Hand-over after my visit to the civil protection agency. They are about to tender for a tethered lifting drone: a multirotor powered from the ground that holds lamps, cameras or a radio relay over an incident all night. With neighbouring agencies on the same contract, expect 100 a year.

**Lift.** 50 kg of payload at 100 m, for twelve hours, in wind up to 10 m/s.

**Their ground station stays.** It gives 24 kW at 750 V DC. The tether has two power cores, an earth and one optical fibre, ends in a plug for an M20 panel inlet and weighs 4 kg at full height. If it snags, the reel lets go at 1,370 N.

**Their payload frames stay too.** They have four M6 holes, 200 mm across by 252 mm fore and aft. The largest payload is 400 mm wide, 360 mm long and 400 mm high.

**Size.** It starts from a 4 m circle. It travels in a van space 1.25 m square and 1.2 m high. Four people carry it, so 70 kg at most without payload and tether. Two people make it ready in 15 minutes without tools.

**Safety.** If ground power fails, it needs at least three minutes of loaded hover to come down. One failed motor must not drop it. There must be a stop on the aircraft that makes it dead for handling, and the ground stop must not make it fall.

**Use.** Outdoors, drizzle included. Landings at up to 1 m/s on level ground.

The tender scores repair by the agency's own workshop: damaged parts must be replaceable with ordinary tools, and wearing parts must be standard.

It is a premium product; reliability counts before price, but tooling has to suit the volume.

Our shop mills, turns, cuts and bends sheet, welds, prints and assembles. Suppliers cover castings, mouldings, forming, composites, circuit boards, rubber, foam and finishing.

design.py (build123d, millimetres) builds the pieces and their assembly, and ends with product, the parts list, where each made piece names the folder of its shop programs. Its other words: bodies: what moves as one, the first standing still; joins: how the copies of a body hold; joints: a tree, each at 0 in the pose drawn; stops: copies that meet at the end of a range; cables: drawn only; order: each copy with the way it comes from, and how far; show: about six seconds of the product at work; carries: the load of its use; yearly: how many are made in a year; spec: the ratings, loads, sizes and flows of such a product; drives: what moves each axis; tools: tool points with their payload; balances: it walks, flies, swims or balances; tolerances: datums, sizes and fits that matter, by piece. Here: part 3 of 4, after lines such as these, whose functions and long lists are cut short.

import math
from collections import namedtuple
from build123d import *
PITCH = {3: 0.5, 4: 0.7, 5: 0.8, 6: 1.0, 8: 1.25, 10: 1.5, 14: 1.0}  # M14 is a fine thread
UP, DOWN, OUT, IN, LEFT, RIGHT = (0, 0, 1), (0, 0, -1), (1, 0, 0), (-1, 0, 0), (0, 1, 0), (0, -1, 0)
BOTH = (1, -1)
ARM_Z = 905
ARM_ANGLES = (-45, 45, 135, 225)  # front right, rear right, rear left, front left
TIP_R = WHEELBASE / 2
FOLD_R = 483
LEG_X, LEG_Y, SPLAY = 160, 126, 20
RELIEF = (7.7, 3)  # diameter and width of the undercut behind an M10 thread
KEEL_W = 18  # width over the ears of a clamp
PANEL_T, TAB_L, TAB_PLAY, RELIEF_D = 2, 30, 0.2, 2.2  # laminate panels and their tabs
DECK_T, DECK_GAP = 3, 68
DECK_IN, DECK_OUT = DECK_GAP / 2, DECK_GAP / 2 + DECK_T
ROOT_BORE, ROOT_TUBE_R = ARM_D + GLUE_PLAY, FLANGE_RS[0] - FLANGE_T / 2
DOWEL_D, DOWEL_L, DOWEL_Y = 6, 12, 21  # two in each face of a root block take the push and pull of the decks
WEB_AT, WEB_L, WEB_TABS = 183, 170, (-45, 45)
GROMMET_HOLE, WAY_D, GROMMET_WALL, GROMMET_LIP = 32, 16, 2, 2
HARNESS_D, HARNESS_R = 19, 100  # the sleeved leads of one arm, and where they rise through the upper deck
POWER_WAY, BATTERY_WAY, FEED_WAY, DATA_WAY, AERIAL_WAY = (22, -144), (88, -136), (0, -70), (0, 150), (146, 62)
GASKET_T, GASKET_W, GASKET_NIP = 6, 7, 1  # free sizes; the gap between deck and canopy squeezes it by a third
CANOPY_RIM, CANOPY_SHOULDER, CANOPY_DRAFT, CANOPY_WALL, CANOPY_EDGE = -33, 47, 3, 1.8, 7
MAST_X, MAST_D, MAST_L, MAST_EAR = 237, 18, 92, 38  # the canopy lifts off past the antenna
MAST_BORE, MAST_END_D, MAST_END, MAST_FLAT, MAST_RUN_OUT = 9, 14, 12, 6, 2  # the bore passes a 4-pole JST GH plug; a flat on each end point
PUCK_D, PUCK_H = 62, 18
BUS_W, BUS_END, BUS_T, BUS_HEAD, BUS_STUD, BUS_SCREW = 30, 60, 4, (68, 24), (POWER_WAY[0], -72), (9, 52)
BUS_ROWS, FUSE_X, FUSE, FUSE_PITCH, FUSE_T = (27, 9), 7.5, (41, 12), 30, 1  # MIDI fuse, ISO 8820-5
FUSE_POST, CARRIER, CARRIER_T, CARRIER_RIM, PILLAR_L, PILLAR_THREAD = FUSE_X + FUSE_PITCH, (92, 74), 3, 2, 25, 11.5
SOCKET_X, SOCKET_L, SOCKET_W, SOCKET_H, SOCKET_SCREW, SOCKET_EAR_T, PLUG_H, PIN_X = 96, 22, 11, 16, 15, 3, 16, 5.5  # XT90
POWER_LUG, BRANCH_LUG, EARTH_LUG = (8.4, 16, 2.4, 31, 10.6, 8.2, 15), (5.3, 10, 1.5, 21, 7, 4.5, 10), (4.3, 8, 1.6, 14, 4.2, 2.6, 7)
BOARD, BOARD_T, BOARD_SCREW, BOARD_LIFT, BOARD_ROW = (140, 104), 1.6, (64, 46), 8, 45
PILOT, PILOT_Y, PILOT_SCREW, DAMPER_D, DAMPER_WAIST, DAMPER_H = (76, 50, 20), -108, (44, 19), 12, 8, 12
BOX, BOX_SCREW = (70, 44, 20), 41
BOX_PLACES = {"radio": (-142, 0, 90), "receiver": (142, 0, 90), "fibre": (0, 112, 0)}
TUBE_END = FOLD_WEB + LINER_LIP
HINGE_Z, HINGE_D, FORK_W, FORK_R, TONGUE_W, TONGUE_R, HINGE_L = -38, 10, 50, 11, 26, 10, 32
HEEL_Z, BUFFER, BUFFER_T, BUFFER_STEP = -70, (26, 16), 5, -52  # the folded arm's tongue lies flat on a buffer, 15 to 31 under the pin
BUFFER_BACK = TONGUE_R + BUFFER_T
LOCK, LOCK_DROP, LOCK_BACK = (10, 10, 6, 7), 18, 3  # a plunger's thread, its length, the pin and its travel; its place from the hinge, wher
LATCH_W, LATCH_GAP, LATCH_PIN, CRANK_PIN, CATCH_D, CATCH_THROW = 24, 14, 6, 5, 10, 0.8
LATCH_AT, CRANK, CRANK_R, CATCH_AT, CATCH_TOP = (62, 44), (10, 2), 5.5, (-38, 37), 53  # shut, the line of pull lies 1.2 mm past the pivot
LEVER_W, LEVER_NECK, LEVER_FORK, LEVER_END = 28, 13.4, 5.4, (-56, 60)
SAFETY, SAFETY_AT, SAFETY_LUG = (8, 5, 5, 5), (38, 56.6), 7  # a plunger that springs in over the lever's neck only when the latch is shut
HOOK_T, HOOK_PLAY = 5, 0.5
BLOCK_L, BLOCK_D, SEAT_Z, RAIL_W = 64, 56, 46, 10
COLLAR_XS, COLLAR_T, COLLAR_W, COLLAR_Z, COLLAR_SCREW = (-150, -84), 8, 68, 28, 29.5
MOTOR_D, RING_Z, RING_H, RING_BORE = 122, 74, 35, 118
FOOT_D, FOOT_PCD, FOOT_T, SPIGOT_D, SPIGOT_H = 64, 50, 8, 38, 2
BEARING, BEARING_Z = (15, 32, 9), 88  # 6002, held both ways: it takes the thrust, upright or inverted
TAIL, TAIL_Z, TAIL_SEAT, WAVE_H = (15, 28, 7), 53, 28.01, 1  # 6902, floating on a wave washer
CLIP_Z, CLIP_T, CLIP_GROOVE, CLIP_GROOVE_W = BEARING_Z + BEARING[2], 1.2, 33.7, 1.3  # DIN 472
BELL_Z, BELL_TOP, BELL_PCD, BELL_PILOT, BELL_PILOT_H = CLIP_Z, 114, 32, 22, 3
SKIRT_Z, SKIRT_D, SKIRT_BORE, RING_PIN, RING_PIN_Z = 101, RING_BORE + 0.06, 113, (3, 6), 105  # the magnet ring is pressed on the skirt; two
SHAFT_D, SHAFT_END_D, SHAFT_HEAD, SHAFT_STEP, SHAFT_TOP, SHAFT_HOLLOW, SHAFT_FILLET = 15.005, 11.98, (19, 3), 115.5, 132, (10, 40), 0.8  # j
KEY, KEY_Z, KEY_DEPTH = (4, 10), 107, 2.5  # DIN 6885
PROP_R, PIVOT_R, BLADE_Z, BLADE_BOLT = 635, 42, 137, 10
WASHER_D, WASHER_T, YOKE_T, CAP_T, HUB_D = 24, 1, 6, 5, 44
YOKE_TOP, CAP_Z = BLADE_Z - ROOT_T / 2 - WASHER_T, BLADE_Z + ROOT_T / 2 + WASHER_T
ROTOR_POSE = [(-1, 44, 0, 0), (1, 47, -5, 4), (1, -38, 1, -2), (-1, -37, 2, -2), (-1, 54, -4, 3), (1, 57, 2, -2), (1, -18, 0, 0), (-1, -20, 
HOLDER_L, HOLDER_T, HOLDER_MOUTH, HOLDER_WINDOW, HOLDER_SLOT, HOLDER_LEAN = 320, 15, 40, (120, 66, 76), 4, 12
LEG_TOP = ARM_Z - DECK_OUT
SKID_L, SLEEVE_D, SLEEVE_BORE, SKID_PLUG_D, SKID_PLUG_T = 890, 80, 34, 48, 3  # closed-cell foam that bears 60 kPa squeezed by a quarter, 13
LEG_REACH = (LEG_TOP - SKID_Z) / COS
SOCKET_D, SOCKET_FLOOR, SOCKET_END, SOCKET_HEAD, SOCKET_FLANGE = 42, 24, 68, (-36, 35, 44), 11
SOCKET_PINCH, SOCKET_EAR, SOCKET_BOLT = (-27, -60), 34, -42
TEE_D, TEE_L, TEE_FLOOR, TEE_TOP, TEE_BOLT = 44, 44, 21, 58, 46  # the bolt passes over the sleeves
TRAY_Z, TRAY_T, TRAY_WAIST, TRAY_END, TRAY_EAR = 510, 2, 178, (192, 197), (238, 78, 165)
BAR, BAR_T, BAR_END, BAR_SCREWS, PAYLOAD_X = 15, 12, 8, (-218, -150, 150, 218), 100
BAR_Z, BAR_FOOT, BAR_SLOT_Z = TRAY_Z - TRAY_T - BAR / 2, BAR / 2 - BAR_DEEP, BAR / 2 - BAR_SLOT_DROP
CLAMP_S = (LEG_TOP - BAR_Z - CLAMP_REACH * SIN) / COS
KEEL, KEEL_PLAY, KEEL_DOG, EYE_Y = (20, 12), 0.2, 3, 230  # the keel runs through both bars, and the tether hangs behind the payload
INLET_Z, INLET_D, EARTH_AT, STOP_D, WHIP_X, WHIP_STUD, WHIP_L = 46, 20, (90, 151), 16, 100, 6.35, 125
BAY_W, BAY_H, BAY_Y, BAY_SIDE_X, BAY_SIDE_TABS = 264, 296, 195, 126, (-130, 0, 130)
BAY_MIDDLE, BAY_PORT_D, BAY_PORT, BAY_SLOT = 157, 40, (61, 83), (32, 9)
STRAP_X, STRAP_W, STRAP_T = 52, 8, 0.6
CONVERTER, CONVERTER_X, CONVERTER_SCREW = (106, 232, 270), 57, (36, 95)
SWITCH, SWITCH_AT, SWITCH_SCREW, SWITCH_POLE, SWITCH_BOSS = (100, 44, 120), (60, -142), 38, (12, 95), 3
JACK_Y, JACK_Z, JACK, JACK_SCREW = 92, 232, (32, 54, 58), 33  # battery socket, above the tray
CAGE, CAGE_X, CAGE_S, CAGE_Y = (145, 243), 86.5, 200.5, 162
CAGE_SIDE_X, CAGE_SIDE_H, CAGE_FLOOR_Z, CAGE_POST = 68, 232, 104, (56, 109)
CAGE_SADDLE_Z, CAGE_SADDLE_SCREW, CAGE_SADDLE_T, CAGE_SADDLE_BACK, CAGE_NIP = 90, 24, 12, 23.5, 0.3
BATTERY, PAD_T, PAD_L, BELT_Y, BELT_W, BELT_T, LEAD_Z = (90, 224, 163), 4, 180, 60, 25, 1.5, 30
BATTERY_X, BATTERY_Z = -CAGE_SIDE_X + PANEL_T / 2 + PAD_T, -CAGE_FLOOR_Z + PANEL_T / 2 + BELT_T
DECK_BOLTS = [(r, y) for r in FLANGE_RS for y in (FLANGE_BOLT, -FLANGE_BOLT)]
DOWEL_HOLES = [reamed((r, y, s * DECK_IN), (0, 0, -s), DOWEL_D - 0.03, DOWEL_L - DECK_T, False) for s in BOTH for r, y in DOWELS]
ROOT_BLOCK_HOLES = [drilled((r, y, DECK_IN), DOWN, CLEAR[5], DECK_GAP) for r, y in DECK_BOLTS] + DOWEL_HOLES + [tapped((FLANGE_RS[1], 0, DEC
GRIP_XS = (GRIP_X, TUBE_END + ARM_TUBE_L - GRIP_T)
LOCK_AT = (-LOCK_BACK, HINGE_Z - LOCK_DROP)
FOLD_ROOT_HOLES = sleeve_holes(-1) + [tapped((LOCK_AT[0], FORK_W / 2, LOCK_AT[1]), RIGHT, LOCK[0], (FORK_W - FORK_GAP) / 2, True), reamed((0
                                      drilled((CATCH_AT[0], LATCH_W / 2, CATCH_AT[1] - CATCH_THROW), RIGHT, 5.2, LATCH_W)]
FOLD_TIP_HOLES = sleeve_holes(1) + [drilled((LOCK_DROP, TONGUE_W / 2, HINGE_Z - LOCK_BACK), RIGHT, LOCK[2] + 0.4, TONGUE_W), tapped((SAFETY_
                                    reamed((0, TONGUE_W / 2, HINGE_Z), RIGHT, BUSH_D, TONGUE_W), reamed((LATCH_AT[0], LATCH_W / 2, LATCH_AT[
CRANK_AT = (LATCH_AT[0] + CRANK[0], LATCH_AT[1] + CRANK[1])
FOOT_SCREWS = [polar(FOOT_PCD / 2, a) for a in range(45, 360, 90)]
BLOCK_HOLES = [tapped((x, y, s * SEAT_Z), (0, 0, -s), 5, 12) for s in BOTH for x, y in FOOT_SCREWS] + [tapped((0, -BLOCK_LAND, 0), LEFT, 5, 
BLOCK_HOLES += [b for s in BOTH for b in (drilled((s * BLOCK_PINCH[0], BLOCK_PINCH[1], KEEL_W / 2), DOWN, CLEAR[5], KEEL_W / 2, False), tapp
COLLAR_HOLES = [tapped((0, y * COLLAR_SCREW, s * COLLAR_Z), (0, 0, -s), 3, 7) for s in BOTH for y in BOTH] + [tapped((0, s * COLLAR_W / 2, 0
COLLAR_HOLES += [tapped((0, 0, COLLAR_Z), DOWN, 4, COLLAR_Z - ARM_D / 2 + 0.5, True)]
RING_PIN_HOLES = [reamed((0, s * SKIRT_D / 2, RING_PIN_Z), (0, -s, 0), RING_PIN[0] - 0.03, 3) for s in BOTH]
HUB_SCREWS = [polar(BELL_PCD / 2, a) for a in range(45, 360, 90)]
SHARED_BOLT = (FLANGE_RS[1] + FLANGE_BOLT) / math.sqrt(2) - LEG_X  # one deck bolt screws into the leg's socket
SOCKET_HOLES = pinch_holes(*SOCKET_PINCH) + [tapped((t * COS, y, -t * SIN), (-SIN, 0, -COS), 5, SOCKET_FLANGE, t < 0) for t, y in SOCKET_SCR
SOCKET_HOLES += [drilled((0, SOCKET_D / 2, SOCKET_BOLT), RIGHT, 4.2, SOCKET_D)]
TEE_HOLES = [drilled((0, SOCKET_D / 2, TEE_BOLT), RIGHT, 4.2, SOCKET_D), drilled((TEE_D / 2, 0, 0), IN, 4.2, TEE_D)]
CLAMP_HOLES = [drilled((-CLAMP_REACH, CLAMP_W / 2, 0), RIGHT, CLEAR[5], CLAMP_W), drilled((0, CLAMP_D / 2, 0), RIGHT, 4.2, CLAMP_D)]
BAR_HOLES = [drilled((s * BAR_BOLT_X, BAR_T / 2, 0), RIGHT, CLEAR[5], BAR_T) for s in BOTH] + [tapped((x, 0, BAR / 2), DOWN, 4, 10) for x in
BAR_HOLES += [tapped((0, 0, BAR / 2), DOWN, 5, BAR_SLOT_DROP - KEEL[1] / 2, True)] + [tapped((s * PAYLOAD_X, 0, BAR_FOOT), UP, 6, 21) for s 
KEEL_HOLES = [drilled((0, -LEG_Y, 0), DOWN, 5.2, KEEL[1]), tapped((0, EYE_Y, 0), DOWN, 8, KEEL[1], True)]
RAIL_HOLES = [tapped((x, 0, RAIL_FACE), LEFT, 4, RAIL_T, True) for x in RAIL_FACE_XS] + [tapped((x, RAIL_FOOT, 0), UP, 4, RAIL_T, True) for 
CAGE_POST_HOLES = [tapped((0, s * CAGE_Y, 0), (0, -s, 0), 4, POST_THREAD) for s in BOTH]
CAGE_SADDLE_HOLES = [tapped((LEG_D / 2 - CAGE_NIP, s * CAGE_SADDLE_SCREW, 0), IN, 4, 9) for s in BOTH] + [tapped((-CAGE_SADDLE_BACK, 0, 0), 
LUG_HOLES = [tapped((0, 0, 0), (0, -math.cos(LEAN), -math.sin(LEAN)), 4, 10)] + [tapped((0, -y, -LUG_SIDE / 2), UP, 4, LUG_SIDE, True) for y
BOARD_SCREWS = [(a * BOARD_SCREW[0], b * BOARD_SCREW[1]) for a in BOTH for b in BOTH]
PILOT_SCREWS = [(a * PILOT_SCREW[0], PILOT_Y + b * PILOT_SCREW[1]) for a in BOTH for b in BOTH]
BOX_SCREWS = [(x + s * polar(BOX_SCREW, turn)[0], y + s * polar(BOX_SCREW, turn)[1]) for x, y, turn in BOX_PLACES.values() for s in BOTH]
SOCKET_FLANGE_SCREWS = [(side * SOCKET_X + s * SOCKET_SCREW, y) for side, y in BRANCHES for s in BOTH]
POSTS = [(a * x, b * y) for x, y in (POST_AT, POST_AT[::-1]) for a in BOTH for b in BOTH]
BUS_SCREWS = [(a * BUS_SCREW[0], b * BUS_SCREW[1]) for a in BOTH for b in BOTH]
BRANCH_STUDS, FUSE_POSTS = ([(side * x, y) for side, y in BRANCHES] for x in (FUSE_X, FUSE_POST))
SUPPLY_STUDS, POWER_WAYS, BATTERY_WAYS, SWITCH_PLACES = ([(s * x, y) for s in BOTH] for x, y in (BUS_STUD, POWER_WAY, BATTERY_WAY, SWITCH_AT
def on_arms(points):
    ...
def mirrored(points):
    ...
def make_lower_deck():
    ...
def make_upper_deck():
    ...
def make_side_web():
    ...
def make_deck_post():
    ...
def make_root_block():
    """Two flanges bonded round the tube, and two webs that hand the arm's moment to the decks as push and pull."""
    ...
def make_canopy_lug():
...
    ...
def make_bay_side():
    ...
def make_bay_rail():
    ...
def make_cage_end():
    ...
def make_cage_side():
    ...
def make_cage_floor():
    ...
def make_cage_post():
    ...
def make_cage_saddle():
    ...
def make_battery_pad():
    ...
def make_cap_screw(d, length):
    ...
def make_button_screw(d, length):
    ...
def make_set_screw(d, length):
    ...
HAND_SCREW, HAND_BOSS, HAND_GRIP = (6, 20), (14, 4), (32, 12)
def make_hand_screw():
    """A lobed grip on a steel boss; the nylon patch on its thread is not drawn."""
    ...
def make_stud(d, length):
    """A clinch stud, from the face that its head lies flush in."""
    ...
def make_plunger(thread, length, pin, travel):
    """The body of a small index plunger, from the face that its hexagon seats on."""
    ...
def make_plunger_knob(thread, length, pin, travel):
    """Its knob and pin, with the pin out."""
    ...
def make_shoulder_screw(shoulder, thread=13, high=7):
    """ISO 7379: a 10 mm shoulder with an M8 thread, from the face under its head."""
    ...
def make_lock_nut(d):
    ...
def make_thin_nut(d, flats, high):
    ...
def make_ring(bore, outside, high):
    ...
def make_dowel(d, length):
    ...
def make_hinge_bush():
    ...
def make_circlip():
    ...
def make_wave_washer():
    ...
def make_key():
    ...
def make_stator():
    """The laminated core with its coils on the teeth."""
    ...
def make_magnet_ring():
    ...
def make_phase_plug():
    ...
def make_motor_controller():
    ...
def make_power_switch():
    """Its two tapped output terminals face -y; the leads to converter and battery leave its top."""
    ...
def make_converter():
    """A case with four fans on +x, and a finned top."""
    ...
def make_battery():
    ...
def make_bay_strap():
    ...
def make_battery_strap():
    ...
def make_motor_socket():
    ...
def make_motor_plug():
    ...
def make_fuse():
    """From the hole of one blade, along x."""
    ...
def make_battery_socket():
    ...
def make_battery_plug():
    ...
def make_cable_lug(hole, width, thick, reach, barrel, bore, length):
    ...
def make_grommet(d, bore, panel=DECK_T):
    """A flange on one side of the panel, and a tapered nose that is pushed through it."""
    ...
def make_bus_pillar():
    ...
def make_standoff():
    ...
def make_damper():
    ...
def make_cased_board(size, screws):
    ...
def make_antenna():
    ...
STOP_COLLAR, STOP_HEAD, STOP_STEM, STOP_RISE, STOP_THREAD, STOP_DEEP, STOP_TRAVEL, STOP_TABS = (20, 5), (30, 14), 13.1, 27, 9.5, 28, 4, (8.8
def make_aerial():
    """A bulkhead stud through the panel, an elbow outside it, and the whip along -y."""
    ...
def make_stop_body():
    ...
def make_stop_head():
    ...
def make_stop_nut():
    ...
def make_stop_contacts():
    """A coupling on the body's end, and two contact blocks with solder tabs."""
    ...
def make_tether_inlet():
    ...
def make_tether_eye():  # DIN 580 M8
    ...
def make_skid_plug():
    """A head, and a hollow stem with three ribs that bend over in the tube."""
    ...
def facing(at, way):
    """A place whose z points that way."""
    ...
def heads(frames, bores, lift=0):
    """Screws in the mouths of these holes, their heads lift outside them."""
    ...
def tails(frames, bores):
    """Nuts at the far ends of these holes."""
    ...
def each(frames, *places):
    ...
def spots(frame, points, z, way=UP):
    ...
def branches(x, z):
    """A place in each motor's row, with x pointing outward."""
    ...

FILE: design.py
FLIP, WORLD = Rot(180, 0, 0), Location()
CENTRE = Pos(0, 0, ARM_Z)
ARMS = [CENTRE * Rot(0, 0, a) for a in ARM_ANGLES]
FOLDS, TIPS = each(ARMS, Pos(FOLD_R, 0, 0)), each(ARMS, Pos(TIP_R, 0, 0))
LOCKS, SAFETIES = (each(FOLDS, facing((x, width / 2, z), LEFT)) for (x, z), width in ((LOCK_AT, FORK_W), (SAFETY_AT, LATCH_W)))
MOTORS, COLLARS = each(TIPS, WORLD, FLIP), each(TIPS, *[Pos(x, 0, 0) for x in COLLAR_XS])
ROTORS = [Pos(m.position) * Rot(0, 0, pose[1]) * (FLIP if n % 2 else WORLD) for n, (m, pose) in enumerate(zip(MOTORS, ROTOR_POSE))]
PIVOTS = [Pos(m.position) * Rot(0, 0, pose[1] + 180 * k) * Pos(PIVOT_R, 0, -BLADE_Z if n % 2 else BLADE_Z) * Rot(0, 0, pose[2 + k]) for n, (m, pose) in enumerate(zip(MOTORS, ROTOR_POSE)) for k in (0, 1)]
BLADES = {name: [m for m in range(16) if ROTOR_POSE[m // 2][0] == hand] for name, hand in (("Blade CCW", 1), ("Blade CW", -1))}
SIDES = [WORLD, Rot(0, 0, 180)]
QUARTERS = [Rot(0, 0, a) for a in range(0, 360, 90)]
FLANKS = each(SIDES, Pos(LEG_X, 0, LEG_TOP) * Rot(0, -SPLAY, 0))
LEGS = each(FLANKS, Pos(0, -LEG_Y, 0), Pos(0, LEG_Y, 0))
SKIDS, TEES, CLAMPS = each(FLANKS, Pos(0, 0, -LEG_REACH)), each(LEGS, Pos(0, 0, -LEG_REACH)), each(LEGS, Pos(0, 0, -CLAMP_S))
CAGES = each(FLANKS, Pos(CAGE_X, 0, -CAGE_S))
CAGE_SADDLES = each(LEGS, *[Pos(0, 0, s * CAGE_SADDLE_Z - CAGE_S) for s in BOTH])
CAGE_POSTS = each(CAGES, *[Pos(x, 0, z) for x, z in mirrored([CAGE_POST])])
TRAY = Pos(0, 0, TRAY_Z)
BAYS = each([TRAY], *SIDES)
BARS, KEEL_AT = [Pos(0, s * LEG_Y, BAR_Z) for s in BOTH], Pos(0, 0, BAR_Z + BAR_SLOT_Z + (KEEL[1] - KEEL_PLAY) / 2)
RAILS = each(BAYS, Pos(0, -BAY_Y, 0)) + each(BAYS, Pos(0, -BAY_Y, BAY_H) * Rot(0, 180, 0))
JACKS = [bay * Pos(BAY_SIDE_X + PANEL_T, -s * JACK_Y, JACK_Z) for bay, s in zip(BAYS, BOTH)]
LUGS = each([CENTRE], *CANOPY_SCREWS)
BUS_TOP = DECK_IN - PILLAR_L
CARRIER_Z = BUS_TOP - BUS_T - CARRIER_T
BUS_UNDER = CARRIER_Z - CARRIER_T - BUS_T
PLATES = [CENTRE * Pos(0, 0, BUS_TOP - BUS_T), CENTRE * Pos(0, 0, BUS_UNDER + BUS_T) * Rot(0, 180, 0)]  # plus, minus
FUSES, SOCKETS = branches(FUSE_X, BUS_TOP), branches(SOCKET_X, DECK_OUT)
BRANCH_LUGS = branches(FUSE_POST, BUS_TOP + FUSE_T) + each(branches(FUSE_X, BUS_UNDER), FLIP)
BUS_LUGS = each(PLATES, *[Pos(x, y, BUS_T) * Rot(0, 0, -90) for x, y in SUPPLY_STUDS])
SWITCHES = [TRAY * Pos(x, y, 0) for x, y in SWITCH_PLACES]
SWITCH_LUGS = each(SWITCHES, *[Plane((s * SWITCH_POLE[0], -SWITCH[1] / 2 - SWITCH_BOSS, SWITCH_POLE[1]), x_dir=UP, z_dir=RIGHT).location for s in BOTH])
MAST = CENTRE * Pos(MAST_X, 0, -DECK_IN)
BOXES = {name: CENTRE * Pos(x, y, DECK_OUT) * Rot(0, 0, turn) for name, (x, y, turn) in BOX_PLACES.items()}
BOARD_TOP, PILOT_Z = DECK_OUT + BOARD_LIFT + BOARD_T, DECK_OUT + DAMPER_H
ACROSS, ALONG = Plane.XZ.location, Plane.YZ.location  # a flat piece standing across y, or across x
FRONT, BACK = each(BAYS, Pos(0, -BAY_Y, 0) * ACROSS)
INLET, STOP, WHIPS = BACK * Pos(0, INLET_Z, 0) * FLIP, BACK * Pos(0, BAY_MIDDLE, PANEL_T), [BACK * Pos(s * WHIP_X, INLET_Z, PANEL_T) for s in BOTH]
BEHIND = Pos(0, 0, -PANEL_T) * FLIP  # a nut on the far side of a panel
SHAFT_WASHER = (10.5, 20, 2)
EARTH = TRAY * Pos(*EARTH_AT, 0) * Rot(0, 0, 180)
BLADE_PINS = [(s * PIVOT_R, 0) for s in BOTH]
FREE_BOLTS = [p for p in on_arms(DECK_BOLTS) if abs(abs(p[0]) - LEG_X - SHARED_BOLT) > 1]

PLACES = {
    "Lower deck": [CENTRE * Pos(0, 0, -DECK_OUT)],
    "Upper deck": [CENTRE * Pos(0, 0, DECK_IN)],
    "Side web": [CENTRE * q * Pos(0, WEB_AT + PANEL_T / 2, 0) * ACROSS for q in QUARTERS],
    "Deck post": spots(CENTRE, POSTS, -DECK_IN),
    "Post screw": spots(CENTRE, POSTS, -DECK_OUT, DOWN) + spots(CENTRE, POSTS, DECK_OUT),
    "Root block": ARMS,
    "Root dowel": each(heads(ARMS, DOWEL_HOLES, DECK_T), FLIP),
    "Root set screw": heads(ARMS, ROOT_BLOCK_HOLES[-1:], -0.4),
    "Deck bolt": spots(CENTRE, on_arms(DECK_BOLTS), DECK_OUT),
    "Deck nut": spots(CENTRE, FREE_BOLTS, -DECK_OUT, DOWN),
    "Grommet": spots(CENTRE, POWER_WAYS, -DECK_IN),
    "Harness grommet": spots(CENTRE, on_arms([(HARNESS_R, 0)]), DECK_OUT),
    "Small grommet": spots(CENTRE, [DATA_WAY, AERIAL_WAY], -DECK_IN) + spots(CENTRE, [DATA_WAY, AERIAL_WAY, FEED_WAY], DECK_OUT),
    "Canopy lug": LUGS,
    "Lug screw": heads(LUGS, LUG_HOLES[1:], DECK_T),
    "Canopy": [CENTRE],
    "Canopy screw": heads(LUGS, LUG_HOLES[:1], CANOPY_WALL),
    "Canopy gasket": [CENTRE * Pos(0, 0, DECK_IN + (DECK_T - GASKET_T) / 2)],
    "Antenna mast": [MAST],
    "Mast nut": [MAST * Pos(0, 0, -DECK_T) * FLIP],
    "Satellite antenna": [MAST * Pos(0, 0, MAST_L)],
    "Antenna set screw": [MAST * facing((0, -MAST_FLAT - 10, MAST_L + MAST_END / 2), RIGHT)],
    "Bus pillar": spots(CENTRE, BUS_SCREWS, BUS_TOP),
    "Pillar screw": spots(CENTRE, BUS_SCREWS, DECK_OUT),
    "Bus plate": PLATES,
    "Branch stud": each(PLATES, *[Pos(x, y, 0) for x, y in BRANCH_STUDS]),
    "Supply stud": each(PLATES, *[Pos(x, y, 0) for x, y in SUPPLY_STUDS]),
    "Fuse carrier": [CENTRE * Pos(0, 0, CARRIER_Z)],
    "Bus insulator": [CENTRE * Pos(0, 0, CARRIER_Z - CARRIER_T)],
    "Bus screw": spots(CENTRE, BUS_SCREWS, BUS_UNDER, DOWN),
    "Fuse post": spots(CENTRE, FUSE_POSTS, CARRIER_Z, DOWN),
    "Post nut": branches(FUSE_POST, BUS_TOP - BUS_T),
    "Motor fuse": FUSES,
    "Branch lug": BRANCH_LUGS,
    "Fuse nut": each(FUSES, Pos(0, 0, FUSE_T)),
    "Branch nut": each(BRANCH_LUGS, Pos(0, 0, BRANCH_LUG[2])),
    "Motor socket": SOCKETS,
    "Motor socket screw": spots(CENTRE, SOCKET_FLANGE_SCREWS, DECK_OUT + SOCKET_EAR_T),
    "Motor plug": SOCKETS,
    "Cable lug": BUS_LUGS + SWITCH_LUGS,
    "Terminal nut": each(BUS_LUGS, Pos(0, 0, POWER_LUG[2])),
    "Terminal bolt": each(SWITCH_LUGS, Pos(0, 0, POWER_LUG[2])),

    "Board standoff": spots(CENTRE, BOARD_SCREWS, DECK_OUT),
    "Avionics board": [CENTRE * Pos(0, 0, DECK_OUT + BOARD_LIFT)],
    "Damper": spots(CENTRE, PILOT_SCREWS, DECK_OUT),
    "Flight controller": [CENTRE * Pos(0, PILOT_Y, PILOT_Z)],
    "Telemetry radio": [BOXES["radio"]],
    "Control receiver": [BOXES["receiver"]],
    "Fibre converter": [BOXES["fibre"]],
    "Avionics screw": spots(CENTRE, BOARD_SCREWS, BOARD_TOP) + spots(CENTRE, PILOT_SCREWS, PILOT_Z + 2) + spots(CENTRE, BOX_SCREWS, DECK_OUT + 2),
    "Root tube": each(ARMS, Pos(ROOT_TUBE_R, 0, 0)),
    "Fold root": FOLDS,
    "Root liner": each(FOLDS, facing((0, 0, 0), IN)),
    "Root dog screw": heads(FOLDS, FOLD_ROOT_HOLES[:4]),
    "Root pinch screw": heads(FOLDS, FOLD_ROOT_HOLES[4:5]),
    "Fold buffer": each(FOLDS, Pos(-BUFFER_BACK, 0, (BUFFER_STEP + HEEL_Z) / 2) * ALONG),
    "Lock plunger": LOCKS,
    "Lock knob": each(LOCKS, Pos(0, 0, LOCK[3])),  # drawn back and turned into its rest position
    "Latch catch": each(FOLDS, Pos(CATCH_AT[0], LATCH_GAP / 2, CATCH_AT[1]) * ACROSS),
    "Catch bolt": heads(FOLDS, FOLD_ROOT_HOLES[-1:]),
    "Catch nut": tails(FOLDS, FOLD_ROOT_HOLES[-1:]),
    "Hinge pin": each(FOLDS, facing((0, FORK_W / 2, HINGE_Z), LEFT)),
    "Hinge nut": each(FOLDS, facing((0, -FORK_W / 2, HINGE_Z), RIGHT)),
    "Fold tip": FOLDS,
    "Hinge bush": each(FOLDS, *[facing((0, s * TONGUE_W / 2, HINGE_Z), (0, s, 0)) for s in BOTH]),
    "Arm liner": each(FOLDS, facing((0, 0, 0), OUT)),
    "Arm dog screw": heads(FOLDS, FOLD_TIP_HOLES[:4]),
    "Arm pinch screw": heads(FOLDS, FOLD_TIP_HOLES[4:5]),
    "Safety plunger": SAFETIES,
    "Safety knob": SAFETIES,
    "Latch pivot": each(FOLDS, *[facing((LATCH_AT[0], s * (LEVER_FORK / 2 + 0.1), LATCH_AT[1]), (0, s, 0)) for s in BOTH]),
    "Latch lever": FOLDS,
    "Crank pin": each(FOLDS, facing((CRANK_AT[0], -6, CRANK_AT[1]), LEFT)),
    "Latch hook": each(FOLDS, Pos(0, HOOK_T / 2, 0) * ACROSS),
    "Arm tube": each(FOLDS, Pos(TUBE_END, 0, 0)),
    "Harness grip": each(FOLDS, *[facing((x, 0, 0), OUT) for x in GRIP_XS]),
    "Controller collar": COLLARS,
    "Collar set screw": heads(COLLARS, COLLAR_HOLES[-1:], -0.2),
    "Tip block": TIPS,
    "Block pinch screw": heads(TIPS, BLOCK_HOLES[9::2]),
    "Locating screw": heads(TIPS, BLOCK_HOLES[8:9]),
    "Motor controller": MOTORS,
    "Controller screw": each(MOTORS, *[Pos(x, s * COLLAR_SCREW, COLLAR_Z + 3) for x in COLLAR_XS for s in BOTH]),
    "Phase plug": MOTORS,
    "Tip cover": MOTORS,
    "Cover screw": each(MOTORS, *[facing((x, floor, z), LEFT) for x, z, face, floor in COVER_SCREWS[:2]]),
    "Barrel screw": each(MOTORS, *[facing((x, floor, z), LEFT) for x, z, face, floor in COVER_SCREWS[2:]]),
    "Motor base": MOTORS,
    "Motor screw": each(MOTORS, *[Pos(x, y, SEAT_Z + FOOT_T) for x, y in FOOT_SCREWS]),
    "Stator": MOTORS,
    "Bearing outer ring": each(MOTORS, Pos(0, 0, BEARING_Z)),
    "Bearing inner ring": each(ROTORS, Pos(0, 0, BEARING_Z)),
    "Tail bearing outer ring": each(MOTORS, Pos(0, 0, TAIL_Z)),
    "Tail bearing inner ring": each(ROTORS, Pos(0, 0, TAIL_Z)),
    "Bearing spacer": each(ROTORS, Pos(0, 0, TAIL_Z + TAIL[2])),
    "Circlip": each(MOTORS, Pos(0, 0, CLIP_Z)),
    "Motor shaft": ROTORS,
    "Wave washer": each(MOTORS, Pos(0, 0, TAIL_Z - WAVE_H)),
    "Shaft key": each(ROTORS, Pos(KEY_FLOOR, 0, KEY_Z) * Rot(0, 90, 0)),
    "Motor bell": ROTORS,
    "Magnet ring": ROTORS,
    "Ring pin": each(heads(ROTORS, RING_PIN_HOLES, (MOTOR_D - SKIRT_D) / 2), FLIP),
    "Shaft washer": each(ROTORS, Pos(0, 0, BELL_TOP + BELL_PILOT_H)),
    "Shaft nut": each(ROTORS, Pos(0, 0, BELL_TOP + BELL_PILOT_H + SHAFT_WASHER[2])),
    "Propeller hub": ROTORS,
    "Hub cap": each(ROTORS, Pos(0, 0, CAP_Z)),
    "Hub screw": each(ROTORS, *[Pos(x, y, CAP_Z + CAP_T) for x, y in HUB_SCREWS]),
    "Inner friction washer": each(ROTORS, *[Pos(*p, YOKE_TOP) for p in BLADE_PINS]),
    "Outer friction washer": each(ROTORS, *[Pos(*p, CAP_Z - WASHER_T) for p in BLADE_PINS]),
    "Blade bolt": each(ROTORS, *[Pos(*p, CAP_Z + CAP_T) for p in BLADE_PINS]),
    "Blade nut": each(ROTORS, *[Pos(*p, YOKE_TOP - YOKE_T) * FLIP for p in BLADE_PINS]),
    **{name: [PIVOTS[m] for m in numbers] for name, numbers in BLADES.items()},
    "Leg socket": LEGS,
    "Socket screw": heads(LEGS, SOCKET_HOLES[2:5], DECK_T),
    "Leg pinch screw": [leg * facing((SOCKET_PINCH[0], KEEL_W / 2, SOCKET_PINCH[1]), LEFT) for leg in LEGS],
    "Leg": each(LEGS, Pos(0, 0, -SOCKET_FLOOR)),
    "Leg bolt": heads(LEGS, SOCKET_HOLES[-1:]) + heads(CLAMPS, CLAMP_HOLES[1:]),
    "Leg nut": tails(LEGS, SOCKET_HOLES[-1:]) + tails(CLAMPS, CLAMP_HOLES[1:]),
    "Skid": SKIDS,
    "Skid tee": TEES,
    "Tee bolt": heads(TEES, TEE_HOLES),
    "Tee nut": tails(TEES, TEE_HOLES),
    "End sleeve": each(SKIDS, *[side * Pos(0, LEG_Y + TEE_L / 2, 0) for side in SIDES]),
    "Middle sleeve": each(SKIDS, Pos(0, -MID_SLEEVE_L / 2, 0)),
    "Skid plug": each(SKIDS, *[facing((0, s * SKID_L / 2, 0), (0, s, 0)) for s in BOTH]),
    "Bar clamp": CLAMPS,
    "Clamp bolt": heads(CLAMPS, CLAMP_HOLES[:1]),
    "Clamp nut": tails(CLAMPS, CLAMP_HOLES[:1]),
    "Cross bar": BARS,
    "Payload screw": heads(BARS, BAR_HOLES[-2:]),  # the payload's frame goes between grip and bar
    "Tether keel": [KEEL_AT],
    "Keel screw": [KEEL_AT * Pos(0, -LEG_Y, 10 - KEEL_DOG), KEEL_AT * Pos(0, LEG_Y, 10)],
    "Tether eye": tails([KEEL_AT], KEEL_HOLES[1:]),
    "Tray": [TRAY * Pos(0, 0, -TRAY_T)],
    "Tray screw": spots(TRAY, mirrored([(x, LEG_Y) for x in BAR_SCREWS]), 0),
    "Tether inlet": [INLET],
    "Inlet nut": [INLET * BEHIND],
    "Stop button": [STOP],
    "Stop button head": [STOP],
    "Stop button nut": [STOP],
    "Stop button contacts": [STOP],
    "Aerial": WHIPS,
    "Aerial nut": each(WHIPS, BEHIND),
    "Power switch": SWITCHES,
    "Switch screw": spots(TRAY, SWITCH_SCREWS, -TRAY_T, DOWN),
    "Earth stud": [EARTH * Pos(0, 0, -TRAY_T) * FLIP],
    "Earth lug": [EARTH],
    "Earth nut": [EARTH * Pos(0, 0, EARTH_LUG[2])],
    "Converter": each(BAYS, Pos(CONVERTER_X, 0, 0)),
    "Converter screw": spots(TRAY, CONVERTER_SCREWS, -TRAY_T, DOWN),
    "Bay rail": RAILS,
    "Rail foot screw": heads(RAILS, RAIL_HOLES[5:], PANEL_T),
    "Rail face screw": heads(RAILS, RAIL_HOLES[:5], PANEL_T),
    "Bay end": [FRONT],
    "Bay back": [BACK],
    "Bay side": each(BAYS, Pos(BAY_SIDE_X, 0, 0) * ALONG),
    "Bay top": [TRAY * Pos(0, 0, BAY_H)],
    "Bay grommet": spots(TRAY, POWER_WAYS + BATTERY_WAYS, BAY_H + PANEL_T),
    "Bay strap": each(BAYS, Pos(STRAP_X, 0, 0) * Rot(0, 0, 90)),
    "Battery socket": JACKS,
    "Battery plug": JACKS,
    "Socket flange screw": each(JACKS, *[facing((-PANEL_T, s * JACK_SCREW, 0), IN) for s in BOTH]),
    "Cage saddle": CAGE_SADDLES,
    "Cage saddle screw": heads(CAGE_SADDLES, CAGE_SADDLE_HOLES[:2], PANEL_T + CAGE_NIP),
    "Cage locating screw": heads(CAGE_SADDLES, CAGE_SADDLE_HOLES[2:]),
    "Cage side": each(CAGES, Pos(-CAGE_SIDE_X - PANEL_T / 2, 0, 0) * ALONG),
    "Cage floor": each(CAGES, *[Pos(0, 0, s * CAGE_FLOOR_Z - PANEL_T / 2) for s in BOTH]),
    "Cage end": each(CAGES, *[Pos(0, y, 0) * ACROSS for y in (-CAGE_Y, CAGE_Y + PANEL_T)]),
    "Cage post": CAGE_POSTS,
    "Cage screw": heads(CAGE_POSTS, CAGE_POST_HOLES, PANEL_T),
    "Battery pad": each(CAGES, Pos(BATTERY_X - PAD_T, 0, BATTERY_Z + BATTERY[2] / 2) * ALONG),
    "Backup battery": each(CAGES, Pos(BATTERY_X, 0, BATTERY_Z)),
    "Blade holder": each(CAGES, *[Plane((BATTERY_X + BATTERY[0] + k * HOLDER_T, 0, BATTERY_Z + BATTERY[2] / 2), x_dir=UP, z_dir=OUT).location for k in range(2)]),
    "Battery strap": each(CAGES, *[Pos(0, s * BELT_Y, 0) for s in BOTH]),
}


def placed(name, piece):
    return [at * piece for at in PLACES[name]]


if __name__ == "__main__":
    m3x6, m3x8, m4x6, m4x8, m4x10, m4x12, m5x12 = (make_button_screw(*size) for size in ((3, 6), (3, 8), (4, 6), (4, 8), (4, 10), (4, 12), (5, 12)))
    m4x50, m5x20, m5x10_set, liner = make_cap_screw(4, 50), make_cap_screw(5, 20), make_set_screw(5, 10), make_fold_liner()
    m4_nut, m5_nut, m8_nut, m10_nut = (make_lock_nut(d) for d in (4, 5, 8, 10))
    ptfe_washer, box = make_ring(BLADE_BOLT + 0.3, WASHER_D, WASHER_T), make_cased_board(BOX, mirrored([(BOX_SCREW, 0)]))
    assembly = Compound(children=[
        *placed("Lower deck", make_lower_deck()),  # Lower deck
        *placed("Upper deck", make_upper_deck()),  # Upper deck
        *placed("Side web", make_side_web()),  # Side web
        *placed("Deck post", make_deck_post()),  # Deck post
        *placed("Post screw", m4x12),  # Post screw
        *placed("Root block", make_root_block()),  # Root block
        *placed("Root dowel", make_dowel(DOWEL_D, DOWEL_L)),  # Root dowel
        *placed("Root set screw", m5x10_set),  # Root set screw
        *placed("Deck bolt", make_cap_screw(5, 85)),  # Deck bolt
        *placed("Deck nut", m5_nut),  # Deck nut
        *placed("Grommet", make_grommet(GROMMET_HOLE, GROMMET_HOLE - 2 * GROMMET_WALL)),  # Grommet
        *placed("Harness grommet", make_grommet(GROMMET_HOLE, HARNESS_D)),  # Harness grommet
        *placed("Small grommet", make_grommet(WAY_D, WAY_D - 2 * GROMMET_WALL)),  # Small grommet
        *placed("Canopy lug", make_canopy_lug()),  # Canopy lug
        *placed("Lug screw", m4x12),  # Lug screw
        *placed("Canopy", make_canopy()),  # Canopy
        *placed("Canopy screw", m4x10),  # Canopy screw
        *placed("Canopy gasket", make_canopy_gasket()),  # Canopy gasket
        *placed("Antenna mast", make_antenna_mast()),  # Antenna mast
        *placed("Mast nut", make_thin_nut(MAST_END_D, 21, 7)),  # Mast nut
        *placed("Satellite antenna", make_antenna()),  # Satellite antenna
        *placed("Antenna set screw", make_set_screw(4, 10)),  # Antenna set screw
        *placed("Bus pillar", make_bus_pillar()),  # Bus pillar
        *placed("Pillar screw", m4x10),  # Pillar screw
        *placed("Bus plate", make_bus_plate()),  # Bus plate
        *placed("Branch stud", make_stud(5, 12)),  # Branch stud
        *placed("Supply stud", make_stud(8, 16)),  # Supply stud
        *placed("Fuse carrier", make_fuse_carrier()),  # Fuse carrier
        *placed("Bus insulator", make_bus_insulator()),  # Bus insulator
        *placed("Bus screw", make_button_screw(4, 25)),  # Bus screw
        *placed("Fuse post", make_button_screw(5, 16)),  # Fuse post
        *placed("Post nut", make_thin_nut(5, 8, BUS_T)),  # Post nut
        *placed("Motor fuse", make_fuse()),  # Motor fuse
        *placed("Branch lug", make_cable_lug(*BRANCH_LUG)),  # Branch lug
        *placed("Fuse nut", m5_nut),  # Fuse nut
        *placed("Branch nut", m5_nut),  # Branch nut
        *placed("Motor socket", make_motor_socket()),  # Motor socket
        *placed("Motor socket screw", m3x6),  # Motor socket screw
        *placed("Motor plug", make_motor_plug()),  # Motor plug
        *placed("Cable lug", make_cable_lug(*POWER_LUG)),  # Cable lug
        *placed("Terminal nut", m8_nut),  # Terminal nut
        *placed("Terminal bolt", make_button_screw(8, 12)),  # Terminal bolt
        *placed("Board standoff", make_standoff()),  # Board standoff
        *placed("Avionics board", make_avionics_board()),  # Avionics board
        *placed("Damper", make_damper()),  # Damper
        *placed("Flight controller", make_cased_board(PILOT, mirrored([PILOT_SCREW]))),  # Flight controller
        *placed("Telemetry radio", box),  # Telemetry radio
        *placed("Control receiver", box),  # Control receiver
        *placed("Fibre converter", box),  # Fibre converter
        *placed("Avionics screw", m3x6),  # Avionics screw
        *placed("Root tube", make_root_tube()),  # Root tube
        *placed("Fold root", make_fold_root()),  # Fold root
        *placed("Root liner", liner),  # Root liner
        *placed("Root dog screw", m4x6),  # Root dog screw
        *placed("Root pinch screw", m5x20),  # Root pinch screw
        *placed("Fold buffer", make_fold_buffer()),  # Fold buffer
        *placed("Lock plunger", make_plunger(*LOCK)),  # Lock plunger
        *placed("Lock knob", make_plunger_knob(*LOCK)),  # Lock knob
        *placed("Latch catch", make_latch_catch()),  # Latch catch
        *placed("Catch bolt", make_cap_screw(5, 35)),  # Catch bolt
        *placed("Catch nut", m5_nut),  # Catch nut
        *placed("Hinge pin", make_shoulder_screw(FORK_W)),  # Hinge pin
        *placed("Hinge nut", m8_nut),  # Hinge nut
        *placed("Fold tip", make_fold_tip()),  # Fold tip
        *placed("Hinge bush", make_hinge_bush()),  # Hinge bush
        *placed("Arm liner", liner),  # Arm liner
        *placed("Arm dog screw", m4x6),  # Arm dog screw
        *placed("Arm pinch screw", m5x20),  # Arm pinch screw
        *placed("Safety plunger", make_plunger(*SAFETY)),  # Safety plunger
        *placed("Safety knob", make_plunger_knob(*SAFETY)),  # Safety knob
        *placed("Latch pivot", make_dowel(LATCH_PIN, 10)),  # Latch pivot
        *placed("Latch lever", make_latch_lever()),  # Latch lever
        *placed("Crank pin", make_dowel(CRANK_PIN, 12)),  # Crank pin
        *placed("Latch hook", make_latch_hook()),  # Latch hook
        *placed("Arm tube", make_arm_tube()),  # Arm tube
        *placed("Harness grip", make_harness_grip()),  # Harness grip
        *placed("Controller collar", make_controller_collar()),  # Controller collar
        *placed("Collar set screw", make_set_screw(4, 4)),  # Collar set screw
        *placed("Tip block", make_tip_block()),  # Tip block
        *placed("Block pinch screw", m5x20),  # Block pinch screw
        *placed("Locating screw", make_cap_screw(5, 10)),  # Locating screw
        *placed("Motor controller", make_motor_controller()),  # Motor controller
        *placed("Controller screw", m3x8),  # Controller screw
        *placed("Phase plug", make_phase_plug()),  # Phase plug
        *placed("Tip cover", make_tip_cover()),  # Tip cover
        *placed("Cover screw", m3x8),  # Cover screw
        *placed("Barrel screw", make_button_screw(3, 35)),  # Barrel screw
        *placed("Motor base", make_motor_base()),  # Motor base
        *placed("Motor screw", make_cap_screw(5, 16)),  # Motor screw
        *placed("Stator", make_stator()),  # Stator
        *placed("Bearing outer ring", make_ring(21, *BEARING[1:])),  # Bearing outer ring
        *placed("Bearing inner ring", make_ring(BEARING[0], 20.4, BEARING[2])),  # Bearing inner ring
        *placed("Tail bearing outer ring", make_ring(19.8, *TAIL[1:])),  # Tail bearing outer ring
        *placed("Tail bearing inner ring", make_ring(TAIL[0], 19.2, TAIL[2])),  # Tail bearing inner ring
        *placed("Bearing spacer", make_bearing_spacer()),  # Bearing spacer
        *placed("Circlip", make_circlip()),  # Circlip
        *placed("Motor shaft", make_motor_shaft()),  # Motor shaft
        *placed("Wave washer", make_wave_washer()),  # Wave washer
        *placed("Shaft key", make_key()),  # Shaft key
        *placed("Motor bell", make_motor_bell()),  # Motor bell
        *placed("Magnet ring", make_magnet_ring()),  # Magnet ring
        *placed("Ring pin", make_dowel(*RING_PIN)),  # Ring pin
        *placed("Shaft washer", make_ring(*SHAFT_WASHER)),  # Shaft washer
        *placed("Shaft nut", m10_nut),  # Shaft nut
        *placed("Propeller hub", make_propeller_hub()),  # Propeller hub
        *placed("Hub cap", make_hub_cap()),  # Hub cap
        *placed("Hub screw", make_button_screw(5, 45)),  # Hub screw
        *placed("Inner friction washer", ptfe_washer),  # Inner friction washer
        *placed("Outer friction washer", ptfe_washer),  # Outer friction washer
        *placed("Blade bolt", make_shoulder_screw(20)),  # Blade bolt
        *placed("Blade nut", m8_nut),  # Blade nut
        *placed("Blade CCW", make_blade(1)),  # Blade CCW
        *placed("Blade CW", make_blade(-1)),  # Blade CW
        *placed("Leg socket", make_leg_socket()),  # Leg socket
        *placed("Socket screw", m5x12),  # Socket screw
        *placed("Leg pinch screw", m5x20),  # Leg pinch screw
        *placed("Leg", make_leg()),  # Leg
        *placed("Leg bolt", m4x50),  # Leg bolt
        *placed("Leg nut", m4_nut),  # Leg nut
        *placed("Skid", make_skid()),  # Skid
        *placed("Skid tee", make_skid_tee()),  # Skid tee
        *placed("Tee bolt", m4x50),  # Tee bolt
        *placed("Tee nut", m4_nut),  # Tee nut
        *placed("End sleeve", make_end_sleeve()),  # End sleeve
        *placed("Middle sleeve", make_middle_sleeve()),  # Middle sleeve
        *placed("Skid plug", make_skid_plug()),  # Skid plug
        *placed("Bar clamp", make_bar_clamp()),  # Bar clamp
        *placed("Clamp bolt", make_cap_screw(5, 30)),  # Clamp bolt
        *placed("Clamp nut", m5_nut),  # Clamp nut
        *placed("Cross bar", make_cross_bar()),  # Cross bar
        *placed("Payload screw", make_hand_screw()),  # Payload screw
        *placed("Tether keel", make_tether_keel()),  # Tether keel
        *placed("Keel screw", m5x10_set),  # Keel screw
        *placed("Tether eye", make_tether_eye()),  # Tether eye
        *placed("Tray", make_tray()),  # Tray
        *placed("Tray screw", m4x10),  # Tray screw
        *placed("Tether inlet", make_tether_inlet()),  # Tether inlet
        *placed("Inlet nut", make_thin_nut(INLET_D, 24, 4)),  # Inlet nut
        *placed("Stop button", make_stop_body()),  # Stop button
        *placed("Stop button head", make_stop_head()),  # Stop button head
        *placed("Stop button nut", make_stop_nut()),  # Stop button nut
        *placed("Stop button contacts", make_stop_contacts()),  # Stop button contacts
        *placed("Aerial", make_aerial()),  # Aerial
        *placed("Aerial nut", make_thin_nut(WHIP_STUD, 8, 2)),  # Aerial nut
        *placed("Power switch", make_power_switch()),  # Power switch
        *placed("Switch screw", m4x10),  # Switch screw
        *placed("Earth stud", m4x10),  # Earth stud
        *placed("Earth lug", make_cable_lug(*EARTH_LUG)),  # Earth lug
        *placed("Earth nut", m4_nut),  # Earth nut
        *placed("Converter", make_converter()),  # Converter
        *placed("Converter screw", m5x12),  # Converter screw
        *placed("Bay rail", make_bay_rail()),  # Bay rail
        *placed("Rail foot screw", m4x8),  # Rail foot screw
        *placed("Rail face screw", m4x8),  # Rail face screw
        *placed("Bay end", make_bay_end()),  # Bay end
        *placed("Bay back", make_bay_back()),  # Bay back
        *placed("Bay side", make_bay_side()),  # Bay side
        *placed("Bay top", make_bay_top()),  # Bay top
        *placed("Bay grommet", make_grommet(GROMMET_HOLE, GROMMET_HOLE - 2 * GROMMET_WALL, PANEL_T)),  # Bay grommet
        *placed("Bay strap", make_bay_strap()),  # Bay strap
        *placed("Battery socket", make_battery_socket()),  # Battery socket
        *placed("Battery plug", make_battery_plug()),  # Battery plug
        *placed("Socket flange screw", m3x8),  # Socket flange screw
        *placed("Cage saddle", make_cage_saddle()),  # Cage saddle
        *placed("Cage saddle screw", m4x10),  # Cage saddle screw
        *placed("Cage locating screw", m4x8),  # Cage locating screw
        *placed("Cage side", make_cage_side()),  # Cage side
        *placed("Cage floor", make_cage_floor()),  # Cage floor
        *placed("Cage end", make_cage_end()),  # Cage end
        *placed("Cage post", make_cage_post()),  # Cage post
        *placed("Cage screw", m4x10),  # Cage screw
        *placed("Battery pad", make_battery_pad()),  # Battery pad
        *placed("Backup battery", make_battery()),  # Backup battery
        *placed("Blade holder", make_blade_holder()),  # Blade holder
        *placed("Battery strap", make_battery_strap()),  # Battery strap
    ])


# The product

def copies(name, share=0, of=1):
    """The names of a piece's copies: all, or one of several equal shares."""
    count = len(PLACES[name]) // of
    return [f"{name}-{share * count + i + 1}" for i in range(count)]


def shares(names, share, of):
    return [copy for name in names for copy in copies(name, share, of)]


def point(frame, at=(0, 0, 0)):
    return [round(v, 3) for v in (frame * Pos(*at)).position]


def heading(frame, way):
    return [round(v, 5) + 0 for v in ((frame * Pos(*way)).position - frame.position).normalized()]


def place_of(copy):
    name, number = copy.rsplit("-", 1)
    return PLACES[name][int(number) - 1]


def blade(m):
    return next(f"{name}-{numbers.index(m) + 1}" for name, numbers in BLADES.items() if m in numbers)


def made(name, material, finish, **more):
    return {name: {"folder": name.lower().replace(" ", "_"), "material": material, "finish": finish, **more}}


def standard(size, *names, finish="stainless steel"):
    return {name: {"bought": size, "finish": finish} for name in names}


def unit(name, sold_as, material, finish, grams, *threads, **more):
    return {name: {"bought": sold_as, "material": material, "finish": finish, "grams": grams, **({"threads": list(threads)} if threads else {}), **more}}


def thread(male, d, start, end, pitch=None):
    return {"male": male, "d": d, "pitch": pitch or PITCH[d], "from": list(start), "to": list(end)}


AL6061, AL7075, LAMINATE = "aluminium 6061-T6", "aluminium 7075-T6", "phenolic laminate"
BLACK, CARBON, BRIGHT, NYLON = "#17191c anodised", "#1d2124 plastic", "aluminium", "black plastic"
MOTOR = "frameless brushless outrunner motor 111 x 22, 36 slots, 42 poles, 55 rpm/V, 60 V 3500 W, 5000 W peak"
BUTTON = "emergency stop button 16 mm, 30 mm head, twist release, 2 NC"
SAFETY_UNIT, LOCK_UNIT = (f"mini index plunger M{thread}, pin {pin}, travel {travel}, sprung, with rest position, stainless" for thread, length, pin, travel in (SAFETY, LOCK))
PIECES = {
    **made("Lower deck", AL7075, BLACK), **made("Upper deck", AL7075, BLACK), **made("Side web", LAMINATE, CARBON), **made("Deck post", AL6061, BLACK),
    **made("Root block", AL6061, BLACK), **made("Canopy lug", AL6061, BRIGHT), **made("Canopy", "ASA", "#6f7c85 plastic"), **made("Canopy gasket", "foam", "black rubber"),
    **made("Antenna mast", AL6061, BLACK, threads=[thread(True, MAST_END_D, (0, 0, -MAST_RUN_OUT), (0, 0, -MAST_END))]),
    **made("Bus plate", "copper", "tin"), **made("Fuse carrier", LAMINATE, "#b7b46a plastic"), **made("Bus insulator", LAMINATE, "#b7b46a plastic"), **made("Avionics board", "FR4", "green plastic"),
    **made("Root tube", AL7075, BLACK), **made("Arm tube", AL7075, BLACK), **made("Fold root", AL7075, BLACK), **made("Fold tip", AL7075, BLACK),
    **made("Root liner", "acetal (POM)", NYLON, folder="fold_liner"), **made("Arm liner", "acetal (POM)", NYLON, folder="fold_liner"),
    **made("Fold buffer", "rubber", "black rubber"), **made("Harness grip", "rubber", "black rubber"), **made("Blade holder", "foam", "black rubber"),
    **made("Latch lever", AL7075, BLACK), **made("Latch hook", "stainless steel 420", "stainless steel"), **made("Latch catch", "stainless steel 420", "stainless steel"),
    **made("Tip block", AL7075, BLACK), **made("Controller collar", AL6061, BLACK),
    **made("Tip cover", "PA6-GF30", NYLON), **made("Motor base", AL6061, BLACK), **made("Bearing spacer", AL6061, BRIGHT),
    **made("Motor shaft", "stainless steel 303", "stainless steel", threads=[thread(True, 10, (0, 0, SHAFT_STEP + RELIEF[1]), (0, 0, SHAFT_TOP))]),
    **made("Motor bell", AL7075, BLACK), **made("Propeller hub", AL7075, BRIGHT), **made("Hub cap", AL7075, BRIGHT),
    **made("Leg socket", AL6061, BLACK), **made("Leg", AL7075, BLACK), **made("Skid", AL7075, BLACK), **made("Skid tee", AL6061, BLACK),

    **made("End sleeve", "foam", "#3d484d rubber"), **made("Middle sleeve", "foam", "#3d484d rubber"), **made("Bar clamp", AL6061, BLACK), **made("Cross bar", AL7075, BLACK),
    **made("Tether keel", AL7075, BLACK), **made("Tray", AL7075, BRIGHT), **made("Bay end", LAMINATE, CARBON), **made("Bay back", LAMINATE, CARBON), **made("Bay top", LAMINATE, CARBON), **made("Bay side", LAMINATE, CARBON),
    **made("Bay rail", AL6061, BLACK), **made("Cage end", LAMINATE, CARBON), **made("Cage side", LAMINATE, CARBON), **made("Cage floor", LAMINATE, CARBON),
    **made("Cage post", AL6061, BLACK), **made("Cage saddle", AL6061, BLACK), **made("Battery pad", "foam", "black rubber"),
    # Every nut is self-locking but the thin ones; those and every steel screw in a metal thread are set with medium thread locker, but never the payload's hand screws, which have a nylon patch.
    **standard("ISO7380 M3x6", "Avionics screw", "Motor socket screw"), **standard("ISO7380 M3x8", "Controller screw", "Socket flange screw", "Cover screw"), **standard("ISO7380 M3x35", "Barrel screw"),
    **standard("ISO7380 M4x6", "Root dog screw", "Arm dog screw"), **standard("ISO7380 M4x8", "Rail foot screw", "Rail face screw", "Cage locating screw"),
    **standard("ISO7380 M4x10", "Canopy screw", "Pillar screw", "Tray screw", "Cage saddle screw", "Cage screw", "Earth stud", "Switch screw"),
    **standard("ISO7380 M4x12", "Post screw", "Lug screw"), **standard("ISO4762 M4x50", "Tee bolt", "Leg bolt"),
    **standard("ISO7380 M5x12", "Socket screw", "Converter screw"), **standard("ISO7380 M5x16", "Fuse post"), **standard("ISO7380 M5x45", "Hub screw"), **standard("ISO7380 M8x12", "Terminal bolt"),
    **standard("ISO4762 M5x10", "Locating screw"), **standard("ISO4762 M5x16", "Motor screw"), **standard("ISO4762 M5x20", "Root pinch screw", "Arm pinch screw", "Block pinch screw", "Leg pinch screw"),
    **standard("ISO4762 M5x30", "Clamp bolt"), **standard("ISO4762 M5x35", "Catch bolt"), **standard("ISO4762 M5x85", "Deck bolt"), **standard("STUD M5x12", "Branch stud"), **standard("STUD M8x16", "Supply stud"),
    **standard("ISO4026 M4x4", "Collar set screw"), **standard("ISO4026 M4x10", "Antenna set screw"), **standard("ISO4026 M5x10", "Root set screw", "Keel screw"),
    **standard("ISO10511 M4", "Tee nut", "Leg nut", "Earth nut"), **standard("ISO7040 M5", "Deck nut", "Clamp nut", "Catch nut", "Fuse nut", "Branch nut"),
    **standard("ISO7040 M8", "Hinge nut", "Blade nut", "Terminal nut"), **standard("ISO7040 M10", "Shaft nut"), **standard("ISO4035 M14x1", "Mast nut"), **standard("ISO7089 M10", "Shaft washer"),
    **standard("ISO2338 6x10", "Latch pivot"), **standard("ISO2338 5x12", "Crank pin"), **standard("ISO2338 6x12", "Root dowel"), **standard("ISO2338 3x6", "Ring pin"),
    **standard("BEARING 6002", "Bearing outer ring", "Bearing inner ring"), **standard("BEARING 6902", "Tail bearing outer ring", "Tail bearing inner ring"),
    **unit("Hinge pin", "shoulder screw 10 x 50, M8, ISO 7379, stainless", "stainless steel", "stainless steel", 45, thread(True, 8, (0, 0, -FORK_W), (0, 0, -FORK_W - 13))),
    **unit("Blade bolt", "shoulder screw 10 x 20, M8, ISO 7379, stainless", "stainless steel", "stainless steel", 26.6, thread(True, 8, (0, 0, -20), (0, 0, -33))),
    **unit("Safety plunger", SAFETY_UNIT, "stainless steel 303", "stainless steel", 7, thread(True, SAFETY[0], (0, 0, 0), (0, 0, -SAFETY[1]))), **unit("Safety knob", SAFETY_UNIT, "stainless steel pin with a PA6 knob", NYLON, 6),
    **unit("Lock plunger", LOCK_UNIT, "stainless steel 303", "stainless steel", 10, thread(True, LOCK[0], (0, 0, 0), (0, 0, -LOCK[1]))), **unit("Lock knob", LOCK_UNIT, "stainless steel pin with a PA6 knob", NYLON, 8),
    **unit("Blade CCW", "folding propeller blade 50 x 24 inch, anticlockwise, carbon on foam core, balanced in pairs, 2800 rpm", "carbon fibre composite", "#4d5b68 plastic", 170),
    **unit("Blade CW", "folding propeller blade 50 x 24 inch, clockwise, carbon on foam core, balanced in pairs, 2800 rpm", "carbon fibre composite", "#4d5b68 plastic", 170),
    **unit("Hinge bush", "flanged composite bush 10 x 12 x 9, flange 18", "mild steel strip with sintered bronze and PTFE lining", "tin-plated steel", 3.4),
    **unit("Inner friction washer", "ptfe washer 10.3 x 24 x 1", "ptfe", "white plastic", 0.8), **unit("Outer friction washer", "ptfe washer 10.3 x 24 x 1", "ptfe", "white plastic", 0.8),
    **unit("Circlip", "bore circlip DIN 472 32 x 1.2, groove 33.7 x 1.3", "spring steel", "blackened spring steel", 2.3, flexible=True),
    **unit("Wave washer", "wave spring washer 23 x 27.6 x 0.3 for a 28 mm bearing, 2.5 high when free, 50 N", "spring steel", "bright steel", 0.5, flexible=True),
    **unit("Shaft key", "parallel key DIN6885 A 4 x 4 x 10, steel C45", "steel C45", "steel", 1.1),
    **unit("Stator", MOTOR, "electrical steel and copper, varnished", "copper", 640),
    **unit("Magnet ring", MOTOR, "steel ring with neodymium magnets", "#9aa0a0 steel", 340),
    **unit("Motor controller", "sensorless FOC motor controller, 80 V 150 A, potted in a finned case, with supply leads and a phase socket at one end", "aluminium", BLACK, 210),
    **unit("Phase plug", "three-pole motor plug, keyed, 120 A", "PA6", NYLON, 14),
    **unit("Converter", "tether DC-DC converter 750 V to 60 V, 12 kW, 96%, sealed to IP65, with four IP65 fans on its case, fuses and inrush limiter", "aluminium", BRIGHT, 3400, *[thread(False, 5, (x, y, 0), (x, y, 12)) for x, y in mirrored([CONVERTER_SCREW])]),
    **unit("Power switch", "battery changeover switch 60 V 300 A, 450 A peak, sealed to IP65: contactor with precharge and trip input, two ideal diodes, 2 A charger, braking clamp, fused 5 A outlet and CAN meter", "aluminium", BRIGHT, 400,
           *[thread(False, 4, (s * SWITCH_SCREW, 0, 0), (s * SWITCH_SCREW, 0, 10)) for s in BOTH],
           *[thread(False, 8, *[(s * SWITCH_POLE[0], deep - SWITCH[1] / 2 - SWITCH_BOSS, SWITCH_POLE[1]) for deep in (0, 14)]) for s in BOTH]),
    **unit("Stop button", BUTTON, "PA6", NYLON, 5, thread(True, STOP_D, (0, 0, -0.5), (0, 0, -STOP_THREAD), 1)), **unit("Stop button head", BUTTON, "PA6", "red plastic", 6),
    **unit("Stop button nut", BUTTON, "PA6", "grey plastic", 1.5, thread(False, STOP_D, (0, 0, -PANEL_T), (0, 0, -PANEL_T - 4), 1)), **unit("Stop button contacts", BUTTON, "PA6", "grey plastic", 5),
    **unit("Backup battery", "lithium polymer battery 14S 51.8 V 16 Ah 25C, with balancer, protection board, fuse and thermistor", "lithium polymer", "#25282b plastic", 4400),
    **unit("Bay strap", "stainless band strap 8 x 0.6 with screw buckle, 1400 long", "stainless steel", "stainless steel", 60, flexible=True),
    **unit("Battery strap", "hook-and-loop webbing strap 25 x 700", "fabric", "black fabric", 16, flexible=True),
    **unit("Motor fuse", "MIDI bolt-down fuse 100 A 70 V, M5, breaks 2500 A", "copper, tinned", "tin", 4.5),
    **unit("Post nut", "hexagon nut DIN934 M5, brass", "brass", "brass", 1.2, thread(False, 5, (0, 0, 0), (0, 0, BUS_T))),
    **unit("Motor socket", "XT90 flanged panel socket, keyed, 90 A, 120 A peak", "PA6", "yellow plastic", 9), **unit("Motor plug", "XT90 cable plug, keyed, 90 A, 120 A peak", "PA6", "yellow plastic", 8),
    **unit("Battery socket", "panel socket, keyed, 300 A, 450 A peak, with signal pins", "PA6", NYLON, 110, *[thread(False, 3, (0, s * JACK_SCREW, 0), (7, s * JACK_SCREW, 0)) for s in BOTH]),
    **unit("Battery plug", "cable plug, keyed, 300 A, 450 A peak, with signal pins", "PA6", NYLON, 110),
    **unit("Cable lug", "bare ring terminal 35 mm2, M8", "copper, tinned", "tin", 11.1), **unit("Branch lug", "bare ring terminal 10 mm2, M5", "copper, tinned", "tin", 3),
    **unit("Earth lug", "bare ring terminal 2.5 mm2, M4", "copper, tinned", "tin", 1.3),
    **unit("Grommet", "push-in rubber grommet with tapered nose, hole 32, bore 28, 3 mm panel", "rubber", "black rubber", 2.7, flexible=True),
    **unit("Bay grommet", "push-in rubber grommet with tapered nose, hole 32, bore 28, 2 mm panel", "rubber", "black rubber", 2.5, flexible=True),
    **unit("Harness grommet", "split rubber strain-relief grommet, hole 32, grips 19, 3 mm panel", "rubber", "black rubber", 5, flexible=True),
    **unit("Small grommet", "push-in rubber grommet with tapered nose, hole 16, bore 12, 3 mm panel", "rubber", "black rubber", 1.2, flexible=True),
    **unit("Bus pillar", "insulating hexagon standoff M4 x 25, female-female, nylon", "PA6", "white plastic", 2.2, *[thread(False, 4, (0, 0, z), (0, 0, z + s * PILLAR_THREAD)) for z, s in zip((0, PILLAR_L), BOTH)]),
    **unit("Bus screw", "nylon button head screw M4 x 25", "PA6", "white plastic", 0.4, thread(True, 4, (0, 0, 0), (0, 0, -25))),
    **unit("Board standoff", "hexagon standoff M3 x 8, male-female, brass", "brass", "brass", 1.7, thread(True, 3, (0, 0, 0), (0, 0, -6)), thread(False, 3, (0, 0, BOARD_LIFT), (0, 0, BOARD_LIFT - 6))),
    **unit("Damper", "silicone gel mount 12 x 12 M3, stud and tapped hole, for 30 g: 16 Hz upright, 9 Hz across", "silicone", "blue rubber", 2, thread(True, 3, (0, 0, 0), (0, 0, -6)), thread(False, 3, (0, 0, DAMPER_H), (0, 0, DAMPER_H - 5))),
    **unit("Flight controller", "flight controller with triple inertial sensors and barometer, 2 x 5 V 4 W", "aluminium", BLACK, 110),
    **unit("Telemetry radio", "telemetry radio module 12 V 5 W", "aluminium", BRIGHT, 70), **unit("Control receiver", "control receiver module 5 V 1 W", "ABS", NYLON, 35),
    **unit("Fibre converter", "fibre to Ethernet media converter with a normally open remote contact, 12 V 3 W", "aluminium", BRIGHT, 70),
    **unit("Satellite antenna", "multi-constellation GNSS receiver with compass, 5 V 1 W", "ASA", "white plastic", 50, thread(False, 4, (0, -MAST_END_D / 2, MAST_END / 2), (0, -PUCK_D / 2, MAST_END / 2))),
    **unit("Aerial", "whip aerial 0.9 and 2.4 GHz with elbow, SMA bulkhead and coaxial lead", "TPE", NYLON, 18, thread(True, WHIP_STUD, (0, 0, 0), (0, 0, -8), 0.7)),
    **unit("Aerial nut", "SMA panel nut 1/4-36", "brass", "brass", 0.4, thread(False, WHIP_STUD, (0, 0, 0), (0, 0, 2), 0.7)),
    **unit("Tether inlet", "keyed hybrid panel connector, 2 x 40 A 1000 V, earth and one fibre, M20 x 1, sealed to IP65", "aluminium", BLACK, 45, thread(True, INLET_D, (0, 0, 0), (0, 0, -24), 1)),
    **unit("Inlet nut", "panel nut M20 x 1", "brass", "nickel", 6, thread(False, INLET_D, (0, 0, 0), (0, 0, 4), 1)),
    **unit("Tether eye", "eye bolt DIN580 M8, 140 kg, stainless A2", "stainless steel", "stainless steel", 47, thread(True, 8, (0, 0, 0), (0, 0, -13))),
    **unit("Skid plug", "ribbed rubber end plug for tube dia. 35 x 1.2, head 48", "rubber EPDM", "black rubber", 10),
    **unit("Payload screw", "hand screw M6 x 20, 32 mm lobed grip, stainless, with nylon locking patch", "stainless steel with a PA6 grip", NYLON, 19, thread(True, HAND_SCREW[0], (0, 0, 0), (0, 0, -HAND_SCREW[1]))),
}

ON_ARM = ["Fold tip", "Hinge bush", "Arm liner", "Arm dog screw", "Arm pinch screw", "Latch pivot", "Safety plunger", "Arm tube", "Harness grip", "Controller collar", "Collar set screw", "Tip block",
          "Block pinch screw", "Locating screw", "Motor controller", "Controller screw", "Phase plug", "Tip cover", "Cover screw", "Barrel screw", "Motor base", "Motor screw", "Stator",
          "Bearing outer ring", "Tail bearing outer ring", "Wave washer", "Circlip"]
ON_ROTOR = ["Bearing inner ring", "Tail bearing inner ring", "Bearing spacer", "Motor shaft", "Shaft key", "Motor bell", "Magnet ring", "Ring pin", "Shaft washer", "Shaft nut", "Propeller hub", "Hub cap",
            "Hub screw", "Inner friction washer", "Outer friction washer", "Blade bolt", "Blade nut"]
BODIES = {"frame": ["Lower deck-1"], "stop": copies("Stop button head")}
